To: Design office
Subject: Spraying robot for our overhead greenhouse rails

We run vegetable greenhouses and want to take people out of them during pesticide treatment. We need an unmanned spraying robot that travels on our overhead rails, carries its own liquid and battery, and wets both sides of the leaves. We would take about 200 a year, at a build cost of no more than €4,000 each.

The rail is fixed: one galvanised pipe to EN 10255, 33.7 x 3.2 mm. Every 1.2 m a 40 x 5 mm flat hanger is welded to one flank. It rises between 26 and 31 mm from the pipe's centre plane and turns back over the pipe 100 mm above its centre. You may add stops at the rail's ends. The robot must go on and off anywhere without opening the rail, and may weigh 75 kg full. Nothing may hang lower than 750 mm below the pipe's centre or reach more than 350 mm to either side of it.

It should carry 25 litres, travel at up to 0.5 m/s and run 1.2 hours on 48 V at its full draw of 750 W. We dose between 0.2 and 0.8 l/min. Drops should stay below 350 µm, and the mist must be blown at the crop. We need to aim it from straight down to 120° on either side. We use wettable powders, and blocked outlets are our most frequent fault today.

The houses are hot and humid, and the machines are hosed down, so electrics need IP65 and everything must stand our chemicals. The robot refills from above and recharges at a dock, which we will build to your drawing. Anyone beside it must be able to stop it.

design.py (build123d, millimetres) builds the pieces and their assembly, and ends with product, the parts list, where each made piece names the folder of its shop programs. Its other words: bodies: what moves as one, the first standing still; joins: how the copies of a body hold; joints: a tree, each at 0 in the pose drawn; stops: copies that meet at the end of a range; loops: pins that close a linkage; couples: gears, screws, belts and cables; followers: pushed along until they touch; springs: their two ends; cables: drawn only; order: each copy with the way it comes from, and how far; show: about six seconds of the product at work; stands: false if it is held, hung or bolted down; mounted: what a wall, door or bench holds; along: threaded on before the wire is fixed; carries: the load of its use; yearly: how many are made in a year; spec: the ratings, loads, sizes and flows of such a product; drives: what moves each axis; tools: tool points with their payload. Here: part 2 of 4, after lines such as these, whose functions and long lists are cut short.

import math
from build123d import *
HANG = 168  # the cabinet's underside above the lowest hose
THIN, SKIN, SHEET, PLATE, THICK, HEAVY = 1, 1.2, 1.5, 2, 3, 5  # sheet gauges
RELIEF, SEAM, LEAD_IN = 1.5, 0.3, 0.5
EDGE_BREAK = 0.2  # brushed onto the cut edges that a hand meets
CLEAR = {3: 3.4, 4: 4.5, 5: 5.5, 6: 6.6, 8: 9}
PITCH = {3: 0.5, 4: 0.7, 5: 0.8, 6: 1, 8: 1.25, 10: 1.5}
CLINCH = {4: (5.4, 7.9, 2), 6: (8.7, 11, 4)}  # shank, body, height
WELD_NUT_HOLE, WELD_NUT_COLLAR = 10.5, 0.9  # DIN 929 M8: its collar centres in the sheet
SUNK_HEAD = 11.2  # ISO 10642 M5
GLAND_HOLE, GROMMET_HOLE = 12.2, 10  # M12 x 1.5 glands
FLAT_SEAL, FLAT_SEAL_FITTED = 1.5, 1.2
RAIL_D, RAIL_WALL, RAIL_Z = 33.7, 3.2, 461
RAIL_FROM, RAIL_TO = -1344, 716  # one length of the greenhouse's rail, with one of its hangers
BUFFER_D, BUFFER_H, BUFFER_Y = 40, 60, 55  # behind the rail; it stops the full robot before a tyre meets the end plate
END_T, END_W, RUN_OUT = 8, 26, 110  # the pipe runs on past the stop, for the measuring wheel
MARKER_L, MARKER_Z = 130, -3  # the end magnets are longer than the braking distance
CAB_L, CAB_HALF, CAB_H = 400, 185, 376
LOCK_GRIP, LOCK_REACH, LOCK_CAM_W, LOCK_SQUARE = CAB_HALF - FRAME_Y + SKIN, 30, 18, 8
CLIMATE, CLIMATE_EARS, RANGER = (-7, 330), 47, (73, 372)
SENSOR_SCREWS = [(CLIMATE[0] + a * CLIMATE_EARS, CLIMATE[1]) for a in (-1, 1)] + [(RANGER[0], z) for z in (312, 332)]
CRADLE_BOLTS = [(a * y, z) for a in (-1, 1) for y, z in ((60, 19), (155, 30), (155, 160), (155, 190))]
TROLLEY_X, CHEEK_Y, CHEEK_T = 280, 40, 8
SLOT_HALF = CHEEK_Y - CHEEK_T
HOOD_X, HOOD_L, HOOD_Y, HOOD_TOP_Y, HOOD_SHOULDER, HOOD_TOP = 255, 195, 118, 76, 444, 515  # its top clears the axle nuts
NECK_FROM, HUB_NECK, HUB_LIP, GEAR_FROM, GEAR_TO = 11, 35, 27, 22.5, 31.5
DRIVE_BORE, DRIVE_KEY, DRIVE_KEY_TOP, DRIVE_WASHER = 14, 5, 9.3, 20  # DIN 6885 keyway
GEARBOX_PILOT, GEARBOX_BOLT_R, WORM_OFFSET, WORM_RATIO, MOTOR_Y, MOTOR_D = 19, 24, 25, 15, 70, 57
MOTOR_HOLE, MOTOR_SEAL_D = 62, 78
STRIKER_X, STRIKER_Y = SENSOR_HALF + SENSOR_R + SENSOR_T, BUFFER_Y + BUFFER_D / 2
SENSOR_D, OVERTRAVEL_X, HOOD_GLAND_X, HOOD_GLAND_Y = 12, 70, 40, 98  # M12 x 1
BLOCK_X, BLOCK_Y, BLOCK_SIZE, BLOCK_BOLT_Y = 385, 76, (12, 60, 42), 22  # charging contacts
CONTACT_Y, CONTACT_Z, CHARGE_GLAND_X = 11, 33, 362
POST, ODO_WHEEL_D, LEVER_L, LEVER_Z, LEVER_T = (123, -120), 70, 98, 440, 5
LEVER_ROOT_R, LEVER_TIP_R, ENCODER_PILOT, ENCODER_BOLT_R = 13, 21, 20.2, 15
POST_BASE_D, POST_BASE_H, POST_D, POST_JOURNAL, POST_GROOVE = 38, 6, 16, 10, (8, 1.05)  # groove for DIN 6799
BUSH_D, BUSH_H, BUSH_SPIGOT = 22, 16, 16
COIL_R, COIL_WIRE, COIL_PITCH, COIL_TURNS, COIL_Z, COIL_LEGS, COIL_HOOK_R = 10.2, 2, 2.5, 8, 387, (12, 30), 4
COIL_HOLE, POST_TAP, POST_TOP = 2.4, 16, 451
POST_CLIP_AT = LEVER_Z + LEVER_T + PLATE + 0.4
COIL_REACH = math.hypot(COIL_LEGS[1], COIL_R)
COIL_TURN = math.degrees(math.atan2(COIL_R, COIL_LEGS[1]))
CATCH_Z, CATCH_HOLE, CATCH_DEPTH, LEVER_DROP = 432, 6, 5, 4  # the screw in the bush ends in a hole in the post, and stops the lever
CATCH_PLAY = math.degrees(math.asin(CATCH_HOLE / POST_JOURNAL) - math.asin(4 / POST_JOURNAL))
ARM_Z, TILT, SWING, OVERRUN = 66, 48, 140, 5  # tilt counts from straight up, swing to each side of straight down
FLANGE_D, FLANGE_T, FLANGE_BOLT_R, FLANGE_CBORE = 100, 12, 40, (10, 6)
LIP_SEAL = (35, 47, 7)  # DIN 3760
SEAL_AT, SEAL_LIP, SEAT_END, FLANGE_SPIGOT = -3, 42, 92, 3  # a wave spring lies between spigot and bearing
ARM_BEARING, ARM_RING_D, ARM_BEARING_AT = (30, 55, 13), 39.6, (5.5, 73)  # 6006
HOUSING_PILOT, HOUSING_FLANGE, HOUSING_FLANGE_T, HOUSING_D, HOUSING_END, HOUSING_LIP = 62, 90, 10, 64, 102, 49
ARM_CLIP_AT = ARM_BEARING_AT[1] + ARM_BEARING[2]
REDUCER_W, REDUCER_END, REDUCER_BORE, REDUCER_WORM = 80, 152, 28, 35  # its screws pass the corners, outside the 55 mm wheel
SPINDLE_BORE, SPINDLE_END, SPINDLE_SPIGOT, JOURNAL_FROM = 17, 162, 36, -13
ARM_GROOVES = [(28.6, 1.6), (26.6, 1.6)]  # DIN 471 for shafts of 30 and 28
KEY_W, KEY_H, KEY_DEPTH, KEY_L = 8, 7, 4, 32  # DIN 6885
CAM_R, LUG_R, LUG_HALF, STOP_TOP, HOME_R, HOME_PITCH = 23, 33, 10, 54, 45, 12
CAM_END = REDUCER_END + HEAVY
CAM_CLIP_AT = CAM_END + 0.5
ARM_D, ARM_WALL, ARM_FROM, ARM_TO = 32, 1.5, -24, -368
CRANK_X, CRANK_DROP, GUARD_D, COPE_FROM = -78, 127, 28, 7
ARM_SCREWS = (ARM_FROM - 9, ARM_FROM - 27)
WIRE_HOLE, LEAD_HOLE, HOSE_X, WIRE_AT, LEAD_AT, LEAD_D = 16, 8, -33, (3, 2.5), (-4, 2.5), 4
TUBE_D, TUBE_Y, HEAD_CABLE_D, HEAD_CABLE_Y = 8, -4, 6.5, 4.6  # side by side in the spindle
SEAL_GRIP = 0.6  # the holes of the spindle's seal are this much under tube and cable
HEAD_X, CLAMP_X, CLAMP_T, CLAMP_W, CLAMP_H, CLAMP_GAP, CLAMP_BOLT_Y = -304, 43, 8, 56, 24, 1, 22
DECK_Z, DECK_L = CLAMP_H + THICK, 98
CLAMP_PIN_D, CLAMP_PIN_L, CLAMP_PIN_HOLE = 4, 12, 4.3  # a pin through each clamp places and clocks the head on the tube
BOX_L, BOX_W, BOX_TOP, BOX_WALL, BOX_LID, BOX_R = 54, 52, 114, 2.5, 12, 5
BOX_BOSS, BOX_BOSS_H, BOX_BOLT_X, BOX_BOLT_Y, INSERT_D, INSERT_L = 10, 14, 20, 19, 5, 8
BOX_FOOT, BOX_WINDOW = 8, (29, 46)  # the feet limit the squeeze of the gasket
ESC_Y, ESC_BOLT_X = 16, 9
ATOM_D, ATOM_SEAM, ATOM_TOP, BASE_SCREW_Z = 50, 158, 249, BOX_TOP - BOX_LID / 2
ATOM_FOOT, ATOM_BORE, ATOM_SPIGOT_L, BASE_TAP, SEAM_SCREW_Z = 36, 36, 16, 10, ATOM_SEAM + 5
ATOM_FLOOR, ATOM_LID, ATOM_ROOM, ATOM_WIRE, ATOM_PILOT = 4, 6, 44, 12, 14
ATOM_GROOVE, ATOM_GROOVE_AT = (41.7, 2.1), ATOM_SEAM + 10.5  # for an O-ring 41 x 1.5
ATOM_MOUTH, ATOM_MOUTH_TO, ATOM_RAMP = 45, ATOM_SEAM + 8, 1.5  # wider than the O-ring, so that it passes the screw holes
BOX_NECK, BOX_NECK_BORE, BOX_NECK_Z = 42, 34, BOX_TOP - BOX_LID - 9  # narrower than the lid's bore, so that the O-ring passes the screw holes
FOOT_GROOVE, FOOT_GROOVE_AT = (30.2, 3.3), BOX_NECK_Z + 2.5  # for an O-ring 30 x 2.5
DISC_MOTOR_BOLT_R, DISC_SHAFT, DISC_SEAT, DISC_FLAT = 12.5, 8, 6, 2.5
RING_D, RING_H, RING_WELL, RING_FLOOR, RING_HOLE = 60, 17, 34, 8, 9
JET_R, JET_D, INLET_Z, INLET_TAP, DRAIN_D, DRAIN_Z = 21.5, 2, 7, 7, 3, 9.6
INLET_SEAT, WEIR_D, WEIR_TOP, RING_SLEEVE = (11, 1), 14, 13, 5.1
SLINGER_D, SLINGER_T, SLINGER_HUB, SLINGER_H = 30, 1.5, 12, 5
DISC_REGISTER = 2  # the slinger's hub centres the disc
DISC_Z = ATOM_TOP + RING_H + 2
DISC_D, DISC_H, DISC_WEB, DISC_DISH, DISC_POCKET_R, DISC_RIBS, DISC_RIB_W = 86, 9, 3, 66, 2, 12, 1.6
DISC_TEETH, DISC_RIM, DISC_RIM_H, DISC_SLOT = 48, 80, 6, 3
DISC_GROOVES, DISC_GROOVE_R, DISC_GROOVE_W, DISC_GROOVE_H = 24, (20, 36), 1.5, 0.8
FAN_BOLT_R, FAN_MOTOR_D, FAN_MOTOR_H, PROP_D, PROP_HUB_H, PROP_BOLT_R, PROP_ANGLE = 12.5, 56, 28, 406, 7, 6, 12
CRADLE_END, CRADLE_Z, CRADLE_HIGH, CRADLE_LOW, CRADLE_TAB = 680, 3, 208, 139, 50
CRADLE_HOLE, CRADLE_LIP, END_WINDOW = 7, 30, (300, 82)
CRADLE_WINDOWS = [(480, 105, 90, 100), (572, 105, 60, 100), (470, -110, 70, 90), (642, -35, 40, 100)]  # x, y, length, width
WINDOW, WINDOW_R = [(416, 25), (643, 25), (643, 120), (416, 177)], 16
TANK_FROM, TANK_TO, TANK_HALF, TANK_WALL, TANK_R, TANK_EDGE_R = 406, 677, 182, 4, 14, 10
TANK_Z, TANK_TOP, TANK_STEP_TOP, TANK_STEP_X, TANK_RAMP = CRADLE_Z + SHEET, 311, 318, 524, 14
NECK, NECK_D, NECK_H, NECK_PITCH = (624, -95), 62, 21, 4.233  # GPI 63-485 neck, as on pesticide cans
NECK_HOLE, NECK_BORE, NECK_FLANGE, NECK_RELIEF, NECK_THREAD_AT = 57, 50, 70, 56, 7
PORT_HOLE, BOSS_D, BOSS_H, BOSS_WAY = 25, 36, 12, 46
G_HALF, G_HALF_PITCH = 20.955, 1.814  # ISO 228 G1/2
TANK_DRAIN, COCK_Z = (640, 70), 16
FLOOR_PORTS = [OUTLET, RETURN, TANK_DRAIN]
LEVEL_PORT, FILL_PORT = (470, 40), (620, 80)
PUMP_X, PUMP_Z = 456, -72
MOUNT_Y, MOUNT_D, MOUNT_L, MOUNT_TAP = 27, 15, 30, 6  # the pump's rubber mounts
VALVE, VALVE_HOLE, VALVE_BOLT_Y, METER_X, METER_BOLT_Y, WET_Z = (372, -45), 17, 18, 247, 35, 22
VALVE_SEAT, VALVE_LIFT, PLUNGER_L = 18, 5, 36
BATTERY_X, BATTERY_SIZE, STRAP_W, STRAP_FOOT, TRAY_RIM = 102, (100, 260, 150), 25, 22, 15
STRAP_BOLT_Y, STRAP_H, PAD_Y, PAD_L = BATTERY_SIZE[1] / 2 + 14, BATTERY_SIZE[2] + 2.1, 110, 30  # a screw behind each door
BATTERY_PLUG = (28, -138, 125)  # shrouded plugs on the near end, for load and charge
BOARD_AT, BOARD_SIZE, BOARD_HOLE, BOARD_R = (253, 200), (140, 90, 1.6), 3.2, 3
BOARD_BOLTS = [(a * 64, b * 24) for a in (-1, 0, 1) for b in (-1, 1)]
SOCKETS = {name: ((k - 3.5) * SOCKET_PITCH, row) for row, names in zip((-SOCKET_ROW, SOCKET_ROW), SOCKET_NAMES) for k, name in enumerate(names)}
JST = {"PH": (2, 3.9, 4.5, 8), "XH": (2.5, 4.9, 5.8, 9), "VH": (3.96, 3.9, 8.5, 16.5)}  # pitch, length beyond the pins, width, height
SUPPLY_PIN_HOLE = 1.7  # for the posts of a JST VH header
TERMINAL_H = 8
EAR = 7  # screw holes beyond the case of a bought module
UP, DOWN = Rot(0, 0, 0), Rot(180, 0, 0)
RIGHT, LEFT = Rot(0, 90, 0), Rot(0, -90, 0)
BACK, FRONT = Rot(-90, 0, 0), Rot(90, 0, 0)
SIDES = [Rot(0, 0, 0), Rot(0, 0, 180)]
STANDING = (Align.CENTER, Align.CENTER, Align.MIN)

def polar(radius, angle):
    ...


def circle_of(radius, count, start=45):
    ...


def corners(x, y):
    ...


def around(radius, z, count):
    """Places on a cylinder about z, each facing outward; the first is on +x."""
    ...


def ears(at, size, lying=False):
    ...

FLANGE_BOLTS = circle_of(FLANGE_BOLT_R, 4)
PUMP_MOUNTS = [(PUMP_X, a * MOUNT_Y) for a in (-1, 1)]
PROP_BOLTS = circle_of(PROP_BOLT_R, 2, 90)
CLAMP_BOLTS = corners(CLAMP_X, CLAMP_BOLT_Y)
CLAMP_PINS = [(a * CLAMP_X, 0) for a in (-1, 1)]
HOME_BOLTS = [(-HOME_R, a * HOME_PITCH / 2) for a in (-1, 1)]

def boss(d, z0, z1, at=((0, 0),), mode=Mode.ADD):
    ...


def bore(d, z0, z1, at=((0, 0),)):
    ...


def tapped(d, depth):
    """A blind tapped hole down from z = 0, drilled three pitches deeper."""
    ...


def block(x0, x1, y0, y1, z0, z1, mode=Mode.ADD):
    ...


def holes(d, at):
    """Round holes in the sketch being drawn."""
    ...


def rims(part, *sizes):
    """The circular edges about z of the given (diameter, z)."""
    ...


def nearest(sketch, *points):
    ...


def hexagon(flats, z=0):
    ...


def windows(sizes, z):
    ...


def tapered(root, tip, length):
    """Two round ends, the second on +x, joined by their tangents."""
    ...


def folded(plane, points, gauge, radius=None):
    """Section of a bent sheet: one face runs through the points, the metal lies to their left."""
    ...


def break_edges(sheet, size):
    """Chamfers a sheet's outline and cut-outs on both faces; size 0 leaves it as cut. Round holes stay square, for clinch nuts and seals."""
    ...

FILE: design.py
def make_motor_seal():
    with BuildPart() as seal:
        with BuildSketch():
            Circle(MOTOR_SEAL_D / 2)
            holes(MOTOR_D - 2.5, [(0, 0)])
        extrude(amount=THICK)
    return seal.part


def make_contact_block():
    length, width, height = BLOCK_SIZE
    with BuildPart() as holder:
        Box(length, width, height, align=STANDING)
        bore(CLEAR[5], 0, height, [(0, a * BLOCK_BOLT_Y) for a in (-1, 1)])
        with Locations(*[Pos(0, a * CONTACT_Y, CONTACT_Z) * RIGHT for a in (-1, 1)]):
            bore(8, -length / 2, length / 2)
    return holder.part


# ---------------------------------------------------------------- odometer
CATCH = Rot(0, 0, 180 - COIL_TURN + CATCH_PLAY - LEVER_DROP) * Pos(POST_JOURNAL / 2, 0, CATCH_Z) * RIGHT


def make_odometer_post():
    journal, clip = POST_JOURNAL - 0.09, POST_CLIP_AT
    with BuildPart() as post:
        boss(POST_BASE_D, CAB_H, CAB_H + POST_BASE_H)
        boss(POST_D, CAB_H, LEVER_Z - BUSH_H)
        boss(journal, CAB_H, clip)
        boss(POST_GROOVE[0], clip, POST_TOP)
        boss(journal, clip + POST_GROOVE[1], POST_TOP)
        chamfer(rims(post, (journal, POST_TOP), (POST_BASE_D, CAB_H + POST_BASE_H)), LEAD_IN)
        with Locations(Pos(0, 0, CAB_H) * DOWN):
            tapped(8, POST_TAP)
        bore(COIL_HOLE, CAB_H, CAB_H + POST_BASE_H, [(-COIL_LEGS[0], -COIL_R)])
        with Locations(CATCH):
            bore(CATCH_HOLE, -CATCH_DEPTH, 0)
    return post.part


def make_lever_bush():
    spigot = BUSH_SPIGOT + 0.06
    with BuildPart() as bush:
        boss(BUSH_D, LEVER_Z - BUSH_H, LEVER_Z)
        boss(spigot, LEVER_Z, LEVER_Z + LEVER_T)
        bore(POST_JOURNAL, LEVER_Z - BUSH_H, LEVER_Z + LEVER_T)
        chamfer(rims(bush, (spigot, LEVER_Z + LEVER_T), (BUSH_D, LEVER_Z - BUSH_H)), SEAM)
        with Locations(Pos(0, 0, CATCH_Z) * LEFT):
            bore(4, 0, BUSH_D)
    return bush.part


def make_odometer_lever():
    with BuildPart() as lever:
        extrude(tapered(LEVER_ROOT_R, LEVER_TIP_R, LEVER_L), LEVER_T)
        bore(BUSH_SPIGOT, 0, LEVER_T)
        bore(COIL_HOLE, 0, LEVER_T, [(COIL_REACH, 0)])
        with Locations((LEVER_L, 0)):
            bore(ENCODER_PILOT, 0, LEVER_T)
            bore(CLEAR[3], 0, LEVER_T, circle_of(ENCODER_BOLT_R, 3, 60))
    return lever.part


def make_lever_spring():
    """Torsion spring: one hook in the post's base, the other in the lever."""
    (short, long), hook, top = COIL_LEGS, COIL_HOOK_R, COIL_Z + COIL_TURNS * COIL_PITCH
    with BuildPart() as spring:
        for way in ([(-short, -COIL_R, CAB_H + 1), (-short, -COIL_R, COIL_Z), (0, -COIL_R, COIL_Z)],
                    [(long, -COIL_R, LEVER_Z + LEVER_T), (long, -COIL_R, top), (0, -COIL_R, top)]):
            with BuildLine() as leg:
                FilletPolyline(*way, radius=hook)
            with BuildSketch(Pos(*way[0])):
                Circle(COIL_WIRE / 2)
            sweep(path=leg.line)
        with BuildSketch(Plane.XZ):
            with Locations((COIL_R, (COIL_Z + top) / 2)):
                Rectangle(COIL_WIRE + 0.1, top - COIL_Z + COIL_WIRE + 0.1)
        revolve(axis=Axis.Z)
    return spring.part


# ---------------------------------------------------------------- swing joint
def make_arm_flange():
    spigot, seat = ARM_BEARING[1] - 0.06, LIP_SEAL[1]
    with BuildPart() as flange:
        boss(FLANGE_D, -FLANGE_T, 0)
        boss(spigot, 0, FLANGE_SPIGOT)
        bore(SEAL_LIP, -FLANGE_T, 0)
        bore(seat, -FLANGE_T, SEAL_AT)
        bore(HOUSING_LIP, 0, FLANGE_SPIGOT)
        chamfer(rims(flange, (FLANGE_D, -FLANGE_T), (seat, -FLANGE_T)), 1)
        chamfer(rims(flange, (spigot, FLANGE_SPIGOT)), LEAD_IN)
        bore(CLEAR[5], -FLANGE_T, 0, FLANGE_BOLTS)
        bore(FLANGE_CBORE[0], -FLANGE_T, FLANGE_CBORE[1] - FLANGE_T, FLANGE_BOLTS)
    return flange.part


def make_bearing_housing():
    wall = SKIN + THICK
    with BuildPart() as housing:
        boss(HOUSING_PILOT, SEAM, wall)
        boss(HOUSING_FLANGE, wall, wall + HOUSING_FLANGE_T)
        boss(HOUSING_D, wall, HOUSING_END)
        boss(HOUSING_FLANGE, HOUSING_END - HOUSING_FLANGE_T, HOUSING_END)
        bore(HOUSING_LIP, SEAM, HOUSING_END)
        bore(ARM_BEARING[1], SEAM, ARM_CLIP_AT)
        chamfer(rims(housing, (HOUSING_PILOT, SEAM), (ARM_BEARING[1], SEAM), (HOUSING_FLANGE, HOUSING_END), (HOUSING_LIP, HOUSING_END)), LEAD_IN)
        bore(5, wall, HOUSING_END, FLANGE_BOLTS)
    return housing.part


def make_bearing_sleeve():
    d, start, end = ARM_BEARING[1] - 0.2, ARM_BEARING_AT[0] + ARM_BEARING[2], ARM_BEARING_AT[1]
    with BuildPart() as sleeve:
        boss(d, start, end)
        bore(HOUSING_LIP, start, end)
        chamfer(rims(sleeve, (d, end)), LEAD_IN)
    return sleeve.part


def make_spindle():
    """Hollow, for the hose and the head cable. Its keyway is on -x, and the arm's screws are on +y."""
    spigot, start, seat = ARM_D - 2 * ARM_WALL - 0.2, ARM_FROM - SPINDLE_SPIGOT, ARM_BEARING[0]
    drive = REDUCER_BORE - 0.04
    with BuildPart() as spindle:
        boss(spigot, start, ARM_FROM)
        boss(ARM_D, ARM_FROM, JOURNAL_FROM)
        boss(LIP_SEAL[0], JOURNAL_FROM, ARM_BEARING_AT[0])
        boss(seat, ARM_BEARING_AT[0], SEAT_END)
        boss(drive, SEAT_END, SPINDLE_END)
        chamfer(rims(spindle, (spigot, start), (LIP_SEAL[0], ARM_BEARING_AT[0]), (seat, SEAT_END), (drive, SPINDLE_END)), LEAD_IN)
        chamfer(rims(spindle, (LIP_SEAL[0], JOURNAL_FROM)), 1)
        for z, (d, width) in zip((ARM_CLIP_AT, CAM_CLIP_AT), ARM_GROOVES):
            with BuildSketch(Plane.XY.offset(z)):
                Circle(ARM_D / 2)
                holes(d, [(0, 0)])
            extrude(amount=width, mode=Mode.SUBTRACT)
        bore(SPINDLE_BORE, start, SPINDLE_END)
        with Locations(*[Pos(0, 0, z) * BACK for z in ARM_SCREWS]):
            bore(5, 0, ARM_D)
        with BuildSketch(Plane.YZ.offset(KEY_DEPTH - REDUCER_BORE / 2)):
            SlotCenterPoint((0, SPINDLE_END), (0, CAM_END - KEY_L), KEY_W)
        extrude(amount=-KEY_H, mode=Mode.SUBTRACT)
    return spindle.part


def make_spindle_seal():
    """Shuts the spindle's bore against the mist, and grips tube and cable."""
    with BuildPart() as seal:
        with BuildSketch():
            Circle(REDUCER_BORE / 2 - 1)
            holes(TUBE_D - SEAL_GRIP, [(0, TUBE_Y)])
            holes(HEAD_CABLE_D - SEAL_GRIP, [(0, HEAD_CABLE_Y)])
        extrude(amount=THICK)
    return seal.part


def make_stop_cam():
    """Its lug meets the stop plate just past each end of the swing, and flags the home sensor when the head points down."""
    with BuildPart() as cam:
        with BuildSketch():
            Polygon((0, 0), polar(2 * LUG_R, -LUG_HALF), polar(2 * LUG_R, LUG_HALF), align=None)
            Circle(LUG_R, mode=Mode.INTERSECT)
            Circle(CAM_R)
            holes(REDUCER_BORE + 0.2, [(0, 0)])
            Rectangle(REDUCER_BORE / 2 + KEY_H - KEY_DEPTH + SEAM, KEY_W + 0.2, align=(Align.MAX, Align.CENTER), mode=Mode.SUBTRACT)
        extrude(amount=HEAVY)
    return cam.part


def make_stop_plate():
    free, half = SWING + OVERRUN + LUG_HALF, REDUCER_W / 2
    with BuildPart() as plate:
        with BuildSketch():
            with Locations(((half - STOP_TOP) / 2, 0)):
                RectangleRounded(half + STOP_TOP, REDUCER_W + 2, HEAVY)
            with BuildLine():
                ThreePointArc(polar(LUG_R + 1, 180 - free), (-LUG_R - 1, 0), polar(LUG_R + 1, 180 + free))
                Polyline(polar(LUG_R + 1, 180 + free), (0, 0), polar(LUG_R + 1, 180 - free))
            make_face(mode=Mode.SUBTRACT)
            holes(2 * (CAM_R + 1), [(0, 0)])
            holes(CLEAR[5], FLANGE_BOLTS)
            holes(3, HOME_BOLTS)
        extrude(amount=HEAVY)
    return plate.part


# ---------------------------------------------------------------- arm and head
def make_arm_tube():
    with BuildPart() as tube:
        with Locations(RIGHT):
            boss(ARM_D, ARM_TO, ARM_FROM)
            bore(ARM_D - 2 * ARM_WALL, ARM_TO, ARM_FROM)
        bore(WIRE_HOLE, 0, ARM_D, [(HEAD_X, 0)])
        bore(GROMMET_HOLE, 0, ARM_D, [(HEAD_X + HOSE_X, 0)])
        bore(LEAD_HOLE, -ARM_D, 0, [(HEAD_X + LEAD_AT[0], LEAD_AT[1])])
        bore(CLAMP_PIN_HOLE, -ARM_D, ARM_D, [(HEAD_X + a * CLAMP_X, 0) for a in (-1, 1)])
        with Locations(BACK):
            bore(CLEAR[5], 0, ARM_D, [(x, 0) for x in ARM_SCREWS])
    return tube.part


def make_crank_stub():
    """Coped to the arm above, mitred to the guard tube below."""
    with BuildPart() as stub:
        boss(GUARD_D, -CRANK_DROP - ARM_D, -COPE_FROM)
        bore(GUARD_D - 2 * ARM_WALL, -CRANK_DROP - ARM_D, 0)
        with Locations(RIGHT):
            bore(ARM_D, -ARM_D, ARM_D)
        split(bisect_by=Plane((0, 0, -CRANK_DROP), z_dir=(1, 0, 1)))
    return stub.part


def make_guard_tube():
    with BuildPart() as tube:
        with Locations(RIGHT):
            boss(GUARD_D, ARM_TO - CRANK_X, ARM_D)
            bore(GUARD_D - 2 * ARM_WALL, ARM_TO - CRANK_X, ARM_D)
        split(bisect_by=Plane((0, 0, 0), z_dir=(-1, 0, -1)))
    return tube.part


def make_clamp_half():
    with BuildPart() as clamp:
        with BuildSketch(Plane.YZ):
            with Locations((0, CLAMP_H)):
                Rectangle(CLAMP_W, CLAMP_H - CLAMP_GAP / 2, align=(Align.CENTER, Align.MAX))
            holes(ARM_D, [(0, 0)])
        extrude(amount=CLAMP_T / 2, both=True)
        bore(CLEAR[4], 0, CLAMP_H, [(0, a * CLAMP_BOLT_Y) for a in (-1, 1)])
        bore(CLAMP_PIN_D, 0, CLAMP_H)
    return clamp.part


def make_head_deck():
    with BuildPart() as deck:
        with BuildSketch():
            RectangleRounded(DECK_L, CLAMP_W, THICK)
            holes(CLEAR[4], CLAMP_BOLTS + corners(BOX_BOLT_X, BOX_BOLT_Y))
            holes(CLEAR[3], corners(ESC_BOLT_X, ESC_Y))
            holes(WIRE_HOLE, [(0, 0)])
            holes(GROMMET_HOLE, [(HOSE_X, 0)])
            holes(CLAMP_PIN_D, CLAMP_PINS)
        extrude(amount=THICK)
    return deck.part


def make_motor_plate():
    with BuildPart() as plate:
        with BuildSketch():
            RectangleRounded(DECK_L, CLAMP_W, THICK)
            holes(CLEAR[4], CLAMP_BOLTS)
            holes(CLEAR[3], circle_of(FAN_BOLT_R, 4))
            holes(WIRE_HOLE, [(0, 0)])
            holes(CLAMP_PIN_D, CLAMP_PINS)
        extrude(amount=THICK)
    return plate.part


def make_head_box():
    """Carries the atomizer and covers the two speed controllers."""
    rim, bolts = DECK_Z + FLAT_SEAL_FITTED, corners(BOX_BOLT_X, BOX_BOLT_Y)
    with BuildPart() as box:
        with BuildSketch(Plane.XY.offset(rim)):
            RectangleRounded(BOX_L, BOX_W, BOX_R)
        extrude(amount=BOX_TOP - rim)
        with BuildSketch(Plane.XY.offset(rim)):
            RectangleRounded(BOX_L - 2 * BOX_WALL, BOX_W - 2 * BOX_WALL, BOX_R - BOX_WALL)
        extrude(amount=BOX_TOP - BOX_LID - rim, mode=Mode.SUBTRACT)
        with Locations(*[(x, y, rim) for x, y in bolts]):
            Box(BOX_BOSS, BOX_BOSS, BOX_BOSS_H, align=STANDING)
        boss(BOX_FOOT, DECK_Z, rim, bolts)
        bore(INSERT_D, DECK_Z, DECK_Z + INSERT_L + 2, bolts)
        bore(ATOM_FOOT + SEAM, BOX_TOP - BOX_LID, BOX_TOP)
        boss(BOX_NECK, BOX_NECK_Z, BOX_TOP - BOX_LID)
        bore(BOX_NECK_BORE, BOX_NECK_Z, BOX_TOP)
        chamfer(rims(box, (BOX_NECK_BORE, BOX_TOP - BOX_LID)), 1)
        with Locations(*around(0, BASE_SCREW_Z, 4)):
            bore(CLEAR[4], 0, BOX_L)
    return box.part


def make_box_gasket():
    with BuildPart() as gasket:
        with BuildSketch():
            RectangleRounded(BOX_L - SEAM, BOX_W - SEAM, BOX_R)
            RectangleRounded(*BOX_WINDOW, 1, mode=Mode.SUBTRACT)
            holes(BOX_FOOT + SEAM, corners(BOX_BOLT_X, BOX_BOLT_Y))
        extrude(amount=FLAT_SEAL)
    return gasket.part


def make_atomizer_base():
    """Plugs into the head box below and into the atomizer's body above; O-rings seal both, and radial screws hold and clock them."""
    low, top, spigot, nose = BOX_TOP - BOX_LID + LEAD_IN, ATOM_SEAM + ATOM_SPIGOT_L, ATOM_ROOM - 0.1, BOX_NECK_BORE - SEAM
    step, step_top = ATOM_MOUTH - 0.1, ATOM_MOUTH_TO - SEAM
    with BuildPart() as base:
        boss(nose, BOX_NECK_Z, FOOT_GROOVE_AT)
        boss(FOOT_GROOVE[0], FOOT_GROOVE_AT, low)
        boss(nose, FOOT_GROOVE_AT + FOOT_GROOVE[1], low)
        boss(ATOM_FOOT, low, BOX_TOP)
        boss(ATOM_D, BOX_TOP, ATOM_SEAM)
        boss(step, ATOM_SEAM, step_top)
        boss(spigot, ATOM_SEAM, ATOM_GROOVE_AT)
        boss(ATOM_GROOVE[0], ATOM_GROOVE_AT, top)
        boss(spigot, ATOM_GROOVE_AT + ATOM_GROOVE[1], top)
        bore(ATOM_BORE, BOX_TOP + ATOM_FLOOR, top)
        bore(ATOM_WIRE, BOX_NECK_Z, top)
        chamfer(rims(base, (spigot, top), (ATOM_D, ATOM_SEAM), (ATOM_D, BOX_TOP), (ATOM_FOOT, low), (nose, BOX_NECK_Z)), LEAD_IN)
        chamfer(rims(base, (step, step_top)), SEAM)
        with Locations(*around(ATOM_FOOT / 2, BASE_SCREW_Z, 4)):
            bore(4, -BASE_TAP, 0)
            bore(4 - PITCH[4], -ATOM_FOOT / 2, 0)
        with Locations(*around(0, SEAM_SCREW_Z, 2)):
            bore(3, 0, ATOM_D)
    return base.part


def make_atomizer_body():
    """One bore in its lid centres the motor from below and holds the shaft seal above it."""
    with BuildPart() as body:
        boss(ATOM_D, ATOM_SEAM, ATOM_TOP)
        bore(ATOM_ROOM, ATOM_SEAM, ATOM_TOP - ATOM_LID)
        bore(ATOM_MOUTH, ATOM_SEAM, ATOM_MOUTH_TO)
        with Locations((0, 0, ATOM_MOUTH_TO)):
            Cone(ATOM_MOUTH / 2, ATOM_ROOM / 2, ATOM_RAMP, align=STANDING, mode=Mode.SUBTRACT)
        bore(ATOM_PILOT, ATOM_SEAM, ATOM_TOP)
        chamfer(rims(body, (ATOM_D, ATOM_SEAM), (ATOM_D, ATOM_TOP), (ATOM_PILOT, ATOM_TOP)), LEAD_IN)
        chamfer(rims(body, (ATOM_MOUTH, ATOM_SEAM)), 1)
        bore(CLEAR[3], ATOM_TOP - ATOM_LID, ATOM_TOP, circle_of(DISC_MOTOR_BOLT_R, 4))
        with Locations(*around(0, SEAM_SCREW_Z, 2)):
            bore(CLEAR[3], 0, ATOM_D)
    return body.part


def make_feed_ring():
    """Liquid enters at -x and leaves by the jet under the disc; a weir keeps it from the shaft, and the well drains to both sides."""
    with BuildPart() as ring:
        boss(RING_D, 0, RING_H)
        bore(RING_WELL, RING_FLOOR, RING_H)
        boss(WEIR_D, 0, WEIR_TOP)
        bore(RING_HOLE, 0, RING_H)
        chamfer(rims(ring, (RING_D, 0), (RING_D, RING_H)), 1)
        bore(RING_SLEEVE, 0, RING_FLOOR, circle_of(DISC_MOTOR_BOLT_R, 4))
        with Locations(Pos(INLET_SEAT[1] - RING_D / 2, 0, INLET_Z) * LEFT):
            bore(INLET_SEAT[0], 0, INLET_SEAT[1])
            tapped(6, INLET_TAP)
        bore(JET_D, INLET_Z, RING_H, [(-JET_R, 0)])
        with Locations(*[Pos(0, 0, DRAIN_Z) * turn for turn in (FRONT, BACK)]):
            bore(DRAIN_D, RING_WELL / 2 - 1, RING_D)
    return ring.part


def make_slinger():
    with BuildPart() as slinger:
        boss(SLINGER_D, 0, SLINGER_T)
        boss(SLINGER_HUB - 0.04, 0, SLINGER_H + DISC_REGISTER)
        chamfer(rims(slinger, (SLINGER_HUB - 0.04, SLINGER_H + DISC_REGISTER)), SEAM)
        bore(DISC_SEAT, 0, SLINGER_H + DISC_REGISTER)
    return slinger.part


def disc_pocket():
    """The hollow between two ribs of the disc, about +x."""
    half = 180 / DISC_RIBS
    with BuildSketch() as pocket:
        with Locations((DISC_RIB_W / 2 / math.sin(math.radians(half)), 0)):
            Polygon((0, 0), polar(DISC_D, -half), polar(DISC_D, half), align=None)
        Circle(DISC_DISH / 2, mode=Mode.INTERSECT)
        fillet([v for v in pocket.vertices() if abs(v.Y) > 1 or v.X < DISC_SEAT], DISC_POCKET_R)
    return pocket.sketch


def disc_seat():
    """The hole for the motor's shaft, with its flat."""
    with BuildSketch() as seat:
        Circle(DISC_SEAT / 2 + SEAM)
        with Locations((DISC_FLAT + 0.05, 0)):
            Rectangle(DISC_SEAT, DISC_SEAT, align=(Align.MIN, Align.CENTER), mode=Mode.SUBTRACT)
        fillet(seat.vertices(), 1.1)
    return seat.sketch


def make_atomizer_disc():
    """Ribbed above; below, grooves lead the film out to a ring of teeth that breaks it up. Cut all over, so that it runs true."""
    pocket, seat = disc_pocket(), disc_seat()
    with BuildPart() as disc:
        boss(DISC_D, -DISC_RIM_H, DISC_H)
        chamfer(rims(disc, (DISC_D, DISC_H)), RELIEF)
        bore(DISC_RIM, -DISC_RIM_H, 0)
        bore(SLINGER_HUB, 0, DISC_REGISTER)
        extrude(seat, DISC_H, mode=Mode.SUBTRACT)
        with BuildSketch(Plane.XY.offset(DISC_WEB)):
            with PolarLocations(0, DISC_RIBS):
                add(pocket)
        extrude(amount=DISC_H, mode=Mode.SUBTRACT)
        with BuildSketch():
            with PolarLocations(DISC_RIM / 2, DISC_TEETH):
                Rectangle(2 * (DISC_D - DISC_RIM), DISC_SLOT)
        extrude(amount=-DISC_RIM_H, mode=Mode.SUBTRACT)
        with BuildSketch():
            with PolarLocations(sum(DISC_GROOVE_R) / 2, DISC_GROOVES):
                SlotCenterToCenter(DISC_GROOVE_R[1] - DISC_GROOVE_R[0], DISC_GROOVE_W)
        extrude(amount=DISC_GROOVE_H, mode=Mode.SUBTRACT)
    return disc.part

# ---------------------------------------------------------------- tank
def make_cradle(edge_break=EDGE_BREAK):
    bend = 2 * SHEET + RELIEF
    start, low = CAB_L + 2 * SHEET, CRADLE_Z + bend
    with BuildPart() as cradle:
        trough = [(-CAB_HALF, low), (-CAB_HALF, CRADLE_Z), (CAB_HALF, CRADLE_Z), (CAB_HALF, low)]
        extrude(folded(Plane.YZ.offset(CAB_L + bend), trough, SHEET), CRADLE_END - CAB_L - 2 * bend)
        extrude(folded(Plane.XZ, [(CAB_L + bend, CRADLE_Z), (CRADLE_END, CRADLE_Z), (CRADLE_END, low)], SHEET), CAB_HALF - bend, both=True)
        block(CRADLE_END - SHEET, CRADLE_END, SHEET + SEAM - CAB_HALF, CAB_HALF - SHEET - SEAM, low, CRADLE_LOW)
        with BuildSketch(Plane.XZ.offset(CAB_HALF - SHEET), Plane.XZ.offset(-CAB_HALF)) as side:
            Polygon((start, low), (CRADLE_END - SHEET, low), (CRADLE_END - SHEET, CRADLE_LOW), (start, CRADLE_HIGH), align=None)
            Polygon(*WINDOW, align=None, mode=Mode.SUBTRACT)
            fillet(nearest(side, *WINDOW), WINDOW_R)
        extrude(amount=SHEET)
        tab = [(CAB_L, CRADLE_TAB - CAB_HALF), (CAB_L, -CAB_HALF), (CAB_L + bend, -CAB_HALF)]
        for line in (tab, [(x, -y) for x, y in tab[::-1]]):
            extrude(folded(Plane.XY.offset(low), line, SHEET), CRADLE_HIGH - low)
        lip = [(CAB_L, CRADLE_LIP), (CAB_L, CRADLE_Z), (CAB_L + bend, CRADLE_Z)]
        extrude(folded(Plane.XZ, lip, SHEET), CAB_HALF - CRADLE_TAB - bend, both=True)
        with BuildSketch(Plane.YZ.offset(CRADLE_END)):
            with Locations((0, (CRADLE_Z + CRADLE_LOW) / 2)):
                RectangleRounded(*END_WINDOW, WINDOW_R)
        extrude(amount=-SHEET, mode=Mode.SUBTRACT)
        extrude(windows(CRADLE_WINDOWS, CRADLE_Z), SHEET, mode=Mode.SUBTRACT)
        bore(BOSS_WAY, CRADLE_Z, TANK_Z, FLOOR_PORTS)
        bore(4, CRADLE_Z, TANK_Z, PUMP_MOUNTS)
        with BuildSketch(Plane.YZ.offset(CAB_L)):
            with Locations(*CRADLE_BOLTS):
                Circle(CRADLE_HOLE / 2)
        extrude(amount=SHEET, mode=Mode.SUBTRACT)
        break_edges(cradle, edge_break)
        if edge_break:  # once folded, the end's corners are welded to the sides, to keep the tank in
            boss(2 * THIN, low + PLATE, CRADLE_LOW - PLATE, [(CRADLE_END - SHEET, a * (CAB_HALF - SHEET)) for a in (-1, 1)])
    return cradle.part


def tank_form(inset=0):
    """The tank's outer form, or the room inside a wall of the given thickness."""
    x0, x1, z0 = TANK_FROM + inset, TANK_TO - inset, TANK_Z + inset
    step = TANK_STEP_X - inset * math.tan(math.atan2(TANK_STEP_TOP - TANK_TOP, TANK_RAMP) / 2)
    ramp = [(step + TANK_RAMP, TANK_TOP - inset), (step, TANK_STEP_TOP - inset)]
    outline = [(x0, TANK_STEP_TOP - inset), (x0, z0), (x1, z0), (x1, TANK_TOP - inset)]
    with BuildPart() as form:
        with BuildSketch(Plane.XZ) as side:
            Polygon(*outline, *ramp, align=None)
            fillet(nearest(side, *outline, ramp[1]), TANK_R - inset)
            fillet(nearest(side, ramp[0]), TANK_R + inset)
        extrude(amount=TANK_HALF - inset, both=True)
        fillet([e for f in form.faces().filter_by(Axis.Y) for e in f.edges()], TANK_EDGE_R - inset)
    return form.part


def make_tank():
    outside, room = tank_form(), tank_form(TANK_WALL)
    with BuildPart() as tank:
        add(outside)
        add(room, mode=Mode.SUBTRACT)
        bore(NECK_HOLE, TANK_TOP - TANK_WALL, TANK_TOP, [NECK])
        bore(PORT_HOLE, TANK_Z, TANK_Z + TANK_WALL, FLOOR_PORTS)
        bore(PORT_HOLE, TANK_TOP - TANK_WALL, TANK_STEP_TOP, [LEVEL_PORT, FILL_PORT])
    return tank.part


def make_tank_boss():
    """Spin-welded into the tank's wall; tapped G1/2."""
    with BuildPart() as port:
        boss(BOSS_D, 0, BOSS_H)
        boss(PORT_HOLE - 0.1, -TANK_WALL, 0)
        bore(G_HALF, -TANK_WALL, BOSS_H)
        chamfer(rims(port, (BOSS_D, BOSS_H), (PORT_HOLE - 0.1, -TANK_WALL)), LEAD_IN)
    return port.part


def make_tank_neck():
    """Spin-welded into the tank's top; threaded for the cap."""
    with BuildPart() as neck:
        boss(NECK_HOLE - 0.1, -TANK_WALL, 0)
        boss(NECK_FLANGE, 0, PLATE)
        boss(NECK_RELIEF, PLATE, NECK_H)
        boss(NECK_D, NECK_THREAD_AT, NECK_H)
        bore(NECK_BORE, -TANK_WALL, NECK_H)
        chamfer(rims(neck, (NECK_D, NECK_H), (NECK_HOLE - 0.1, -TANK_WALL)), 1)
    return neck.part


def make_main_board():
    with BuildPart() as board:
        with BuildSketch():
            RectangleRounded(*BOARD_SIZE[:2], BOARD_R)
            holes(BOARD_HOLE, BOARD_BOLTS)
            with Locations(SOCKETS["supply"]):
                holes(SUPPLY_PIN_HOLE, [(a * JST["VH"][0] / 2, 0) for a in (-1, 1)])
        extrude(amount=BOARD_SIZE[2])
    return board.part


# ---------------------------------------------------------------- standard parts
CAP_HEAD = {3: (5.5, 2.5), 4: (7, 3), 5: (8.5, 4), 6: (10, 5), 8: (13, 6)}  # across, key
BUTTON_HEAD = {3: (5.7, 1.65, 2), 4: (7.6, 2.2, 2.5), 5: (9.5, 2.75, 3), 6: (10.5, 3.3, 4)}  # across, high, key
LOCK_NUT = {4: (7, 3.2, 5), 5: (8, 4.7, 6.2), 6: (10, 5.2, 7), 8: (13, 6.8, 9.2), 10: (16, 8.4, 11.4)}  # flats, hexagon, high


def make_cap_screw(d, length):
    across, key = CAP_HEAD[d]
    with BuildPart() as screw:
        boss(d, -length, 0)
        boss(across, 0, d)
        chamfer(rims(screw, (across, d), (d, -length)), d / 12)
        extrude(hexagon(key, d), -0.55 * d, mode=Mode.SUBTRACT)
    return screw.part


def make_button_screw(d, length):
    across, high, key = BUTTON_HEAD[d]
    with BuildPart() as screw:
        with BuildSketch(Plane.XZ):
            with BuildLine():
                Polyline((0.65 * key, high), (0, high), (0, -length), (d / 2, -length), (d / 2, 0), (across / 2, 0), (across / 2, 0.15 * high))
                RadiusArc((0.65 * key, high), (across / 2, 0.15 * high), across / 2)
            make_face()
        revolve(axis=Axis.Z)
        extrude(hexagon(key, high), -0.6 * high, mode=Mode.SUBTRACT)
    return screw.part


def make_sunk_screw(length):
    with BuildPart() as screw:
        boss(5, -length, 0)
        Cone(2.5, SUNK_HEAD / 2, SUNK_HEAD / 2 - 2.5, align=(Align.CENTER, Align.CENTER, Align.MAX))
        extrude(hexagon(3), -2.2, mode=Mode.SUBTRACT)
    return screw.part


def make_lock_nut(d):
    flats, body, high = LOCK_NUT[d]
    with BuildPart() as nut:
        extrude(hexagon(flats), body)
        boss(0.88 * flats, body, high)
        bore(d, 0, high)
    return nut.part


def make_thin_nut(d, flats, high):
    with BuildPart() as nut:
        extrude(hexagon(flats), high)
        bore(d, 0, high)
    return nut.part


def make_weld_nut(d, flats, high):
    with BuildPart() as nut:
        extrude(hexagon(flats), high)
        boss(WELD_NUT_HOLE - 0.1, -WELD_NUT_COLLAR, 0)
        bore(d, -WELD_NUT_COLLAR, high)
    return nut.part


def make_clinch_nut(d):
    shank, body, high = CLINCH[d]
    with BuildPart() as nut:
        boss(body, 0, high)
        boss(shank, -0.9, 0)
        bore(d, -0.9, high)
    return nut.part


def make_ring(inside, outside, z1, z0=0):
    """Washers, bearing rings, seals, inserts and standoffs; with no bore, studs and magnets."""
    with BuildPart() as ring:
        boss(outside, z0, z1)
        if inside:
            bore(inside, z0, z1)
    return ring.part


def make_circlip(inside, outside, thick, gap):
    with BuildPart() as clip:
        boss(outside, 0, thick)
        bore(inside, 0, thick)
        block(0, outside, -gap / 2, gap / 2, 0, thick, Mode.SUBTRACT)
    return clip.part


def make_key():
    floor = KEY_DEPTH - REDUCER_BORE / 2
    with BuildPart() as key:
        block(floor - KEY_H, floor, -KEY_W / 2, KEY_W / 2, CAM_END - KEY_L, CAM_END)
    return key.part


def make_eye_bolt():
    with BuildPart() as eye:
        boss(6, -13, 0)
        Cone(10, 6, 12, align=STANDING)
        with Locations(Pos(0, 0, 23) * FRONT):
            Torus(13, 2.8)
    return eye.part


def make_gland():
    with BuildPart() as gland:
        boss(12, -8, 15)
        extrude(hexagon(15), 3)
        extrude(hexagon(15, 5), 7)
        fillet(rims(gland, (12, 15)), 2)
        bore(5.5, -8, 15)
    return gland.part


def make_drain_plug():
    with BuildPart() as plug:
        boss(12, -6, 0)
        extrude(hexagon(17), 5)
        bore(7, -6, 3)
    return plug.part


def make_grommet(hole, wall, way_through, rim=3.5):
    with BuildPart() as grommet:
        boss(hole, -wall, 0)
        boss(hole + rim, 0, 2)
        boss(hole + rim, -wall - 2, -wall)
        bore(way_through, -wall - 2, 2)
    return grommet.part


def make_sealing_grommet(hole, wall, ways):
    """Its membrane grips each cable; ways: (diameter, place)."""
    with BuildPart() as grommet:
        boss(hole, -wall, 0)
        boss(hole + 3.5, 0, 2)
        boss(hole + 3.5, -wall - 2, -wall)
        for d, at in ways:
            bore(d, -wall - 2, 2, [at])
    return grommet.part


def make_arm_grommet(hole, centre, ways):
    """The same, bent to the arm's wall; z counts from the arm's axis."""
    inside = ARM_D - 2 * ARM_WALL
    with BuildPart() as grommet:
        boss(hole + 2, 0, ARM_D, [centre])
        with BuildSketch(Plane.YZ):
            Circle(ARM_D / 2)
            holes(inside, [(0, 0)])
        extrude(amount=ARM_D, both=True, mode=Mode.SUBTRACT)
        boss(hole, 0, ARM_D, [centre])
        with BuildSketch(Plane.YZ):
            Circle(ARM_D / 2 + 1.5)
            holes(inside - 2, [(0, 0)])
        extrude(amount=ARM_D, both=True, mode=Mode.INTERSECT)
        for d, at in ways:
            bore(d, 0, ARM_D, [at])
    return grommet.part


def make_o_ring(inside, cord):
    with BuildPart() as ring:
        Torus((inside + cord) / 2, cord / 2)
    return ring.part


def make_tube_plug(d, wall, head):
    with BuildPart() as plug:
        boss(d, 0, head)
        fillet(rims(plug, (d, head)), 0.4 * head)
        boss(d - 2 * wall - 2, -12, 0)
        for z in (-4, -7, -10):
            boss(d - 2 * wall + 0.6, z, z + 1)
        bore(d - 2 * wall - 6, -12, 0)
    return plug.part


def make_rail_buffer():
    with BuildPart() as buffer:
        boss(BUFFER_D, 0, BUFFER_H)
        fillet(rims(buffer, (BUFFER_D, BUFFER_H)), 1)
        boss(8, -20, 0)
    return buffer.part


def make_pump_mount():
    with BuildPart() as mount:
        boss(MOUNT_D, 0, MOUNT_L)
        bore(4, 0, MOUNT_TAP)
        bore(4, MOUNT_L - MOUNT_TAP, MOUNT_L)
    return mount.part


def make_rail_marker():
    with BuildPart() as marker:
        block(-MARKER_L / 2, MARKER_L / 2, 0, RAIL_D, MARKER_Z - 6, MARKER_Z + 6)
        with Locations(RIGHT):
            boss(RAIL_D + 3, -MARKER_L, MARKER_L, mode=Mode.INTERSECT)
            bore(RAIL_D, -MARKER_L, MARKER_L)
    return marker.part


def make_hose(outside, inside, points, radius):
    with BuildPart() as hose:
        with BuildLine() as path:
            FilletPolyline(*points, radius=radius)
        with BuildSketch(Plane(points[0], z_dir=Vector(points[1]) - Vector(points[0]))):
            Circle(outside / 2)
            Circle(inside / 2, mode=Mode.SUBTRACT)
        sweep(path=path.wire())
    return hose.part


# ---------------------------------------------------------------- bought units
def make_lock_body():
    with BuildPart() as body:
        boss(22, 0, LOCK_GRIP - 3)
        block(-10, 10, -11, 11, 0, LOCK_GRIP, Mode.INTERSECT)
        boss(28, -5, 0)
        fillet(rims(body, (28, -5)), 2.5)
        bore(14, -5, LOCK_GRIP)
        bore(17, -5, 4)
    return body.part


def make_lock_plug():
    with BuildPart() as plug:
        boss(16.9, 2, 4)
        boss(13.9, 2, LOCK_GRIP)
        boss(18, LOCK_GRIP - 2.9, LOCK_GRIP)
        with BuildSketch(Plane.XY.offset(2)):
            RegularPolygon(5, 3, rotation=30)
        extrude(amount=-6)
        with Locations((0, 0, LOCK_GRIP)):
            Box(LOCK_SQUARE, LOCK_SQUARE, THICK - SEAM, align=STANDING)
        bore(5, LOCK_GRIP - 9, LOCK_GRIP + THICK)
    return plug.part


def make_travel_gearbox():
    """Worm gearbox; z is the distance from the rail's plane, y is up."""
    with BuildPart() as box:
        boss(GEARBOX_PILOT - 0.2, SLOT_HALF + 1, CHEEK_Y)
        boss(60, CHEEK_Y, 90)
        boss(66, 52, 86)
        with Locations(Pos(WORM_OFFSET, 0, MOTOR_Y) * FRONT):
            boss(36, -26, 45)
            block(-MOTOR_D / 2, MOTOR_D / 2, -MOTOR_D / 2, MOTOR_D / 2, 39, 45)
        bore(16.6, SLOT_HALF, 84)
        bore(5, CHEEK_Y, CHEEK_Y + 14, circle_of(GEARBOX_BOLT_R, 4))
    return box.part


def make_travel_shaft():
    with BuildPart() as shaft:
        boss(16.5, GEAR_TO, 84)
        boss(DRIVE_BORE - 0.04, GEAR_FROM + SEAM, GEAR_TO)
        block(4, 9, -2.48, 2.48, GEAR_FROM + 1, GEAR_TO)
        bore(5, GEAR_FROM, GEAR_FROM + 14)
    return shaft.part


def make_travel_motor():
    with BuildPart() as motor:
        with BuildSketch():
            RectangleRounded(MOTOR_D, MOTOR_D, 6)
        extrude(amount=8)
        boss(MOTOR_D - 0.2, 8, 100)
    return motor.part


def make_travel_brake():
    with BuildPart() as brake:
        boss(MOTOR_D - 2, 100, 135)
        chamfer(brake.edges().filter_by(GeomType.CIRCLE), 1)
    return brake.part


def make_travel_encoder():
    with BuildPart() as encoder:
        boss(48, 135, 158)
        fillet(rims(encoder, (48, 158)), 4)
    return encoder.part


def make_swing_reducer():
    """Worm reducer on the spindle; -x is up."""
    with BuildPart() as reducer:
        with BuildSketch(Plane.XY.offset(HOUSING_END)):
            RectangleRounded(REDUCER_W, REDUCER_W, 6)
        extrude(amount=REDUCER_END - HOUSING_END)
        boss(HOUSING_LIP - 0.06, HOUSING_END - 3, HOUSING_END)
        with Locations(STEPPER):
            boss(36, -90, 0)
            block(-MOTOR_D / 2, MOTOR_D / 2, -MOTOR_D / 2, MOTOR_D / 2, -6, 0)
        bore(40.1, HOUSING_END - 3, REDUCER_END)
        bore(CLEAR[5], HOUSING_END, REDUCER_END, FLANGE_BOLTS)
    return reducer.part


def make_swing_hub():
    with BuildPart() as hub:
        boss(40, HOUSING_END - 3, REDUCER_END)
        bore(REDUCER_BORE, HOUSING_END - 3, REDUCER_END)
        block(KEY_DEPTH - KEY_H - REDUCER_BORE / 2 - SEAM, 0, -KEY_W / 2, KEY_W / 2, HOUSING_END - 3, REDUCER_END, Mode.SUBTRACT)
    return hub.part


def make_swing_motor():
    with BuildPart() as motor:
        Box(MOTOR_D, MOTOR_D, 56, align=STANDING)
        chamfer(motor.edges().filter_by(Axis.Z), 8)
        boss(50, 56, 100)
        block(-10, 10, -MOTOR_D / 2, 0, 77, 97)
    return motor.part


def make_home_sensor():
    with BuildPart() as sensor:
        block(-HOME_R - 6, -CAM_R - 2, -10, 10, 1, 7)
        block(-HOME_R - 6, -LUG_R - 3, -10, 10, 0, 1)
        bore(CLEAR[3], 0, 7, HOME_BOLTS)
    return sensor.part


def make_fan_stator():
    with BuildPart() as stator:
        boss(FAN_MOTOR_D - 2, 0, 6)
        boss(34, 6, 20)
        with Locations((0, 0, 9)):
            with PolarLocations(20.5, 18):
                Box(9, 4.6, 12, align=STANDING)
        bore(8.1, 3, 21)
        bore(3, 0, 6, circle_of(FAN_BOLT_R, 4))
    return stator.part


def make_fan_rotor():
    with BuildPart() as rotor:
        boss(FAN_MOTOR_D, 7, FAN_MOTOR_H)
        chamfer(rims(rotor, (FAN_MOTOR_D, FAN_MOTOR_H)), 3)
        bore(51.4, 7, 22)
        bore(8, 22, FAN_MOTOR_H, circle_of(20, 8))
        boss(8, 3, FAN_MOTOR_H)
        boss(4, FAN_MOTOR_H, FAN_MOTOR_H + 6)
        bore(3, 22, FAN_MOTOR_H, PROP_BOLTS)
    return rotor.part


def make_propeller():
    stations = [(9, 17, 5.5, 0), (30, 24, 4.5, 16), (62, 38, 4, 18), (100, 36, 3.2, 13), (152, 27, 2.4, 9), (190, 18, 1.6, 7), (PROP_D / 2, 8, 1, 6)]
    with BuildPart() as blade:
        for radius, chord, thick, twist in stations:
            with BuildSketch(Plane.YZ.offset(radius)):
                with Locations((0, PROP_HUB_H / 2)):
                    Ellipse(chord / 2, thick / 2, rotation=twist)
        loft()
    with BuildPart() as propeller:
        boss(28, 0, PROP_HUB_H)
        with Locations(*SIDES):
            add(blade.part)
        bore(FAN_MOTOR_D + 2, -10, 0)
        bore(28, PROP_HUB_H, 20)
        bore(4.1, 0, PROP_HUB_H)
        bore(CLEAR[3], 0, PROP_HUB_H, PROP_BOLTS)
    return propeller.part


def make_disc_stator():
    with BuildPart() as stator:
        boss(36, -60, 0)
        boss(ATOM_PILOT - 0.1, 0, 2)
        bore(DISC_SHAFT + 0.1, -55, 2)
        bore(17, -48, -12)
        bore(3, -8, 0, circle_of(DISC_MOTOR_BOLT_R, 4))
    return stator.part


def make_disc_rotor():
    face, shoulder, top = ATOM_TOP - ATOM_LID, DISC_Z - SLINGER_H, DISC_Z + DISC_H
    with BuildPart() as rotor:
        boss(DISC_SEAT - 0.04, shoulder, top - 1)
        block(DISC_FLAT, DISC_SEAT, -DISC_SEAT, DISC_SEAT, DISC_Z - 1, top, Mode.SUBTRACT)
        boss(DISC_SHAFT, face - 55, shoulder)
        boss(16, face - 47.9, face - 12.1)
        boss(5, top - 1, top + 8)
    return rotor.part


def make_speed_controller(terminal_z):
    """Stands on the deck, which cools it; its terminal block overhangs toward -y."""
    with BuildPart() as esc:
        block(-14, 14, -6, 6, 0, 60)
        block(-10, 10, -ESC_Y - 6, -6, terminal_z, terminal_z + 10)
        bore(3, 0, 7, [(a * ESC_BOLT_X, 0) for a in (-1, 1)])
    return esc.part


def make_feed_elbow():
    """M6 stud along -z; the push-in socket for the 8 mm tube opens toward -x."""
    with BuildPart() as elbow:
        boss(6, -7, 0)
        boss(9, -INLET_SEAT[1], 0)  # its sealing ring
        extrude(hexagon(10), 3)
        boss(10, 3, 14)
        with Locations(Pos(0, 0, 9) * LEFT):
            boss(9, 0, 10)
            boss(13, 8, 24)
            bore(8, 12, 24)
            bore(3.5, 0, 12)
        bore(4, -7, 11)
    return elbow.part


def make_odometer_encoder():
    with BuildPart() as encoder:
        boss(38, -35, 0)
        fillet(rims(encoder, (38, -35)), 2)
        boss(ENCODER_PILOT - 0.2, 0, 5)
        bore(6.1, -25, 5)
        bore(3, -8, 0, circle_of(ENCODER_BOLT_R, 3, 60))
    return encoder.part


def make_odometer_shaft():
    with BuildPart() as shaft:
        boss(6, -25, 24)
        block(2.5, 3, -3, 3, 6, 24, Mode.SUBTRACT)
    return shaft.part


def make_measuring_wheel():
    with BuildPart() as wheel:
        boss(ODO_WHEEL_D, -5, 7)
        fillet(wheel.edges().filter_by(GeomType.CIRCLE), 2)
        bore(54, -5, -2)
        bore(54, 4, 7)
        boss(17, -14, 7)
        bore(6, -14, 7)
        with Locations(Pos(0, 0, -10) * RIGHT):
            bore(4, 0, 10)
    return wheel.part


def make_barrel_sensor():
    """A threaded barrel, locked by a nut on z = 0; it senses at its -z end."""
    with BuildPart() as sensor:
        boss(SENSOR_D, -5, 35)
    return sensor.part


def make_charging_contact():
    with BuildPart() as contact:
        boss(8, -BLOCK_SIZE[0] - 4, 0)
        extrude(hexagon(12), 3)
        boss(6, 3, 10)
        boss(12, 10, 14)
        fillet(rims(contact, (12, 14)), 2)
    return contact.part


def make_aerial():
    with BuildPart() as aerial:
        boss(6, -12, 0)
        Cone(8, 4, 14, align=STANDING)
        boss(6, 14, 60)
        boss(2.5, 60, 110)
    return aerial.part


def make_climate_sensor():
    """Wall box with its probe and gland below; it stands off the wall toward -x."""
    with BuildPart() as sensor:
        with BuildSketch(Plane.YZ):
            RectangleRounded(80, 78, 7)
        extrude(amount=-45)
        fillet(sensor.faces().sort_by(Axis.X)[0].edges(), 4)
        with BuildSketch(Plane.YZ.offset(-15)):
            Rectangle(90, 90)
            RectangleRounded(78.4, 76.4, 6.2, mode=Mode.SUBTRACT)
        extrude(amount=1, mode=Mode.SUBTRACT)
        with BuildSketch(Plane.YZ):
            SlotCenterToCenter(2 * CLIMATE_EARS, 14)
            holes(CLEAR[4], [(a * CLIMATE_EARS, 0) for a in (-1, 1)])
        extrude(amount=-THICK)
        with Locations(LEFT):  # the bosses of the lid's screws
            boss(14, 0, 14, corners(35, 36))
        boss(14, -80, -39, [(-25, 27)])
        boss(16, -52, -39, [(-30, -3)])
    return sensor.part


def make_range_sensor():
    with BuildPart() as sensor:
        block(-40, -THICK, -16, 16, -26, 26)
        fillet(sensor.edges().filter_by(Axis.X), 3)
        block(-THICK, 0, -12, 12, -68, 0)
        boss(10, -62, -26, [(-30, 11)])
        with Locations(LEFT):
            bore(18, 38, 40, [(a * 12, 0) for a in (-1, 1)])
            bore(CLEAR[4], 0, THICK, [(z - RANGER[1], 0) for _, z in SENSOR_SCREWS[2:]])
    return sensor.part


def make_power_button():
    with BuildPart() as button:
        boss(19, -34, 0)
        boss(24, 0, 3)
        chamfer(rims(button, (24, 3)), 1.5)
        boss(15, 3, 5)
    return button.part


def make_stop_button():
    with BuildPart() as button:
        boss(22, -45, 20)
        boss(30, 0, 8)
        boss(40, 20, 32)
        fillet(rims(button, (40, 32)), 6)
    return button.part


def make_sounder():
    with BuildPart() as sounder:
        boss(22, -30, 0)
        boss(30, 0, 6)
        chamfer(rims(sounder, (30, 6)), 1.5)
        bore(6, 3, 6)
    return sounder.part


def make_door_switch():
    with BuildPart() as switch:
        Box(30, 12, 8, align=STANDING)
    return switch.part


def make_module(size, fins=0):
    """A cased unit with two mounting ears and a terminal strip on top."""
    width, length, height = size
    with BuildPart() as module:
        Box(width, length, height, align=STANDING)
        fillet(module.edges().filter_by(Axis.Y).group_by(Axis.Z)[-1], 2)
        if fins:
            with Locations(*[(a * width / 2, 0, height / 2) for a in (-1, 1)]):
                with Locations(*[(0, 0, 5 * (k - (fins - 1) / 2)) for k in range(fins)]):
                    Box(10, length, 2.5, mode=Mode.SUBTRACT)
        with BuildSketch():
            RectangleRounded(width - 8, length + 4 * EAR, 3)
            holes(CLEAR[4], ears((0, 0), size))
        extrude(amount=PLATE)
        block(-14, 14, 4 - length / 2, length / 2 - 4, height, height + TERMINAL_H)
    return module.part


def make_battery():
    with BuildPart() as battery:
        Box(*BATTERY_SIZE, align=STANDING)
        fillet(battery.edges().filter_by(Axis.Y), 4)
        with Locations(*[(a * BATTERY_PLUG[0], *BATTERY_PLUG[1:]) for a in (-1, 1)]):
            Box(22, 16, 35, align=(Align.CENTER, Align.CENTER, Align.MAX))
    return battery.part


def make_battery_pad():
    with BuildPart() as pad:
        Box(STRAP_W, PAD_L, THICK, align=STANDING)
    return pad.part


def make_socket(series, poles):
    pitch, beyond, width, height = JST[series]
    with BuildPart() as socket:
        Box(pitch * (poles - 1) + beyond, width, height, align=STANDING)
    return socket.part


def make_tank_cap():
    with BuildPart() as cap:
        boss(NECK_D + 8, 3, NECK_H + 3)
        fillet(rims(cap, (NECK_D + 8, NECK_H + 3)), 2)
        boss(3, 3, NECK_H, circle_of(NECK_D / 2 + 3.5, 24))
        bore(NECK_D, 2, NECK_H)
        bore(2, 2, NECK_H + 3)
    return cap.part


def make_strainer():
    with BuildPart() as strainer:
        boss(G_HALF, -12, 0)
        boss(44, 0, 21)
        fillet(rims(strainer, (44, 21)), 5)
        boss(4, 0, 15, circle_of(22, 12))
        boss(20, 21, 26)
        bore(8, -12, 26)
        bore(12, 14, 26)
    return strainer.part


def make_drain_cock():
    with BuildPart() as cock:
        boss(G_HALF, -12, 0)
        extrude(hexagon(27), 6)
        boss(22, 6, 26)
        boss(12, 26, 38)
        bore(8, -12, 38)
        with Locations(Pos(0, 0, COCK_Z) * RIGHT):
            boss(18, 0, 13)
            bore(14.1, -7, 13)
    return cock.part


def make_cock_plug():
    with BuildPart() as plug:
        boss(14, -7, 15)
        block(-2.5, 2.5, -14, 14, 14, 22)
        with Locations(FRONT):
            bore(8, -7, 7)
    return plug.part


def make_return_fitting():
    with BuildPart() as fitting:
        boss(G_HALF, -12, 0)
        extrude(hexagon(27), 6)
        boss(17, 6, 22)
        bore(7, -12, 22)
        bore(10, 8, 22)
    return fitting.part


def make_fill_coupling():
    with BuildPart() as coupling:
        boss(G_HALF, -12, 0)
        extrude(hexagon(27), 12)
        with Locations((0, 0, 12)):
            Cone(12, 20, 20, align=STANDING)
            Cone(7, 18, 20, align=STANDING, mode=Mode.SUBTRACT)
        bore(14, -12, 12)
    return coupling.part


def make_level_probe():
    with BuildPart() as probe:
        boss(10, -305, 0)
        boss(G_HALF, -12, 0)
        extrude(hexagon(30), 6)
        boss(28, 6, 24)
    return probe.part


def make_pump():
    """Along x from its hanging foot: inlet toward +x, bypass downward, outlet toward +y."""
    foot = CRADLE_Z - MOUNT_L - PUMP_Z
    with BuildPart() as pump:
        block(10, 34, -21, 21, -21, 21)
        fillet(pump.edges().filter_by(Axis.X), 8)
        block(-8, 8, -MOUNT_Y - 7, MOUNT_Y + 7, foot - THICK, foot)
        block(-8, 8, -10, 10, 0, foot)
        block(-34, -20, -8, 8, 0, 27)
        with Locations(RIGHT):
            boss(38, -38, 10)
            boss(18, -41, -38)
            boss(22, 34, 44)
            bore(12, 32, 44)
            bore(8, 16, 32)
        with Locations(Pos(22, 0, 0) * DOWN):
            boss(16, 20, 34)
            bore(10, 22, 34)
            bore(7, 0, 22)
        with Locations(Pos(22, 0, 0) * BACK):
            boss(14, 20, 34)
            bore(8, 22, 34)
            bore(5, 0, 22)
        bore(CLEAR[4], foot - THICK, foot, [(0, a * MOUNT_Y) for a in (-1, 1)])
    return pump.part


def make_valve():
    """Its inlet points down through the floor, its outlet toward -y."""
    with BuildPart() as valve:
        block(-14, 14, -25, 25, 0, 34)
        boss(26, 34, 72)
        boss(16, -16, 0)
        bore(8, -16, -4)
        bore(5, -4, VALVE_SEAT)
        bore(10.1, VALVE_SEAT, VALVE_SEAT + PLUNGER_L + VALVE_LIFT)
        with Locations(Pos(0, 0, WET_Z - SKIN) * FRONT):
            boss(14, 25, 38)
            bore(8, 26, 38)
            bore(4.8, 0, 26)
        bore(4, 0, 10, [(0, a * VALVE_BOLT_Y) for a in (-1, 1)])
    return valve.part


def make_valve_plunger():
    with BuildPart() as plunger:
        boss(10, VALVE_SEAT, VALVE_SEAT + PLUNGER_L)
    return plunger.part


def make_flow_meter():
    with BuildPart() as meter:
        boss(46, 0, 38)
        block(-8, 8, -METER_BOLT_Y - 6, METER_BOLT_Y + 6, 0, 12)
        with Locations(Pos(0, 0, WET_Z - SKIN) * FRONT):
            boss(14, -45, 45)
            bore(5, -45, 45)
            bore(8, 33, 45)
            bore(8, -45, -33)
        bore(4, 0, 10, [(0, a * METER_BOLT_Y) for a in (-1, 1)])
    return meter.part


# ---------------------------------------------------------------- places
CAB = Pos(0, 0, HANG)
END_X = (RAIL_FROM + RUN_OUT, RAIL_TO - END_T)
ENDS = [CAB * Pos(x, 0, RAIL_Z) * turn * Rot(0, 0, 90) for x, turn in zip(END_X, (RIGHT, LEFT))]
TRAVEL = [x - a * (BUFFER_H + STRIKER_X) - HOOD_X for x, a in zip(END_X, (-1, 1))]
MARKER_X = [HOOD_X + end - a * (OVERTRAVEL_X + MARKER_L / 2 - 10) for end, a in zip(TRAVEL, (-1, 1))]
HOOD = CAB * Pos(HOOD_X, 0, 0)
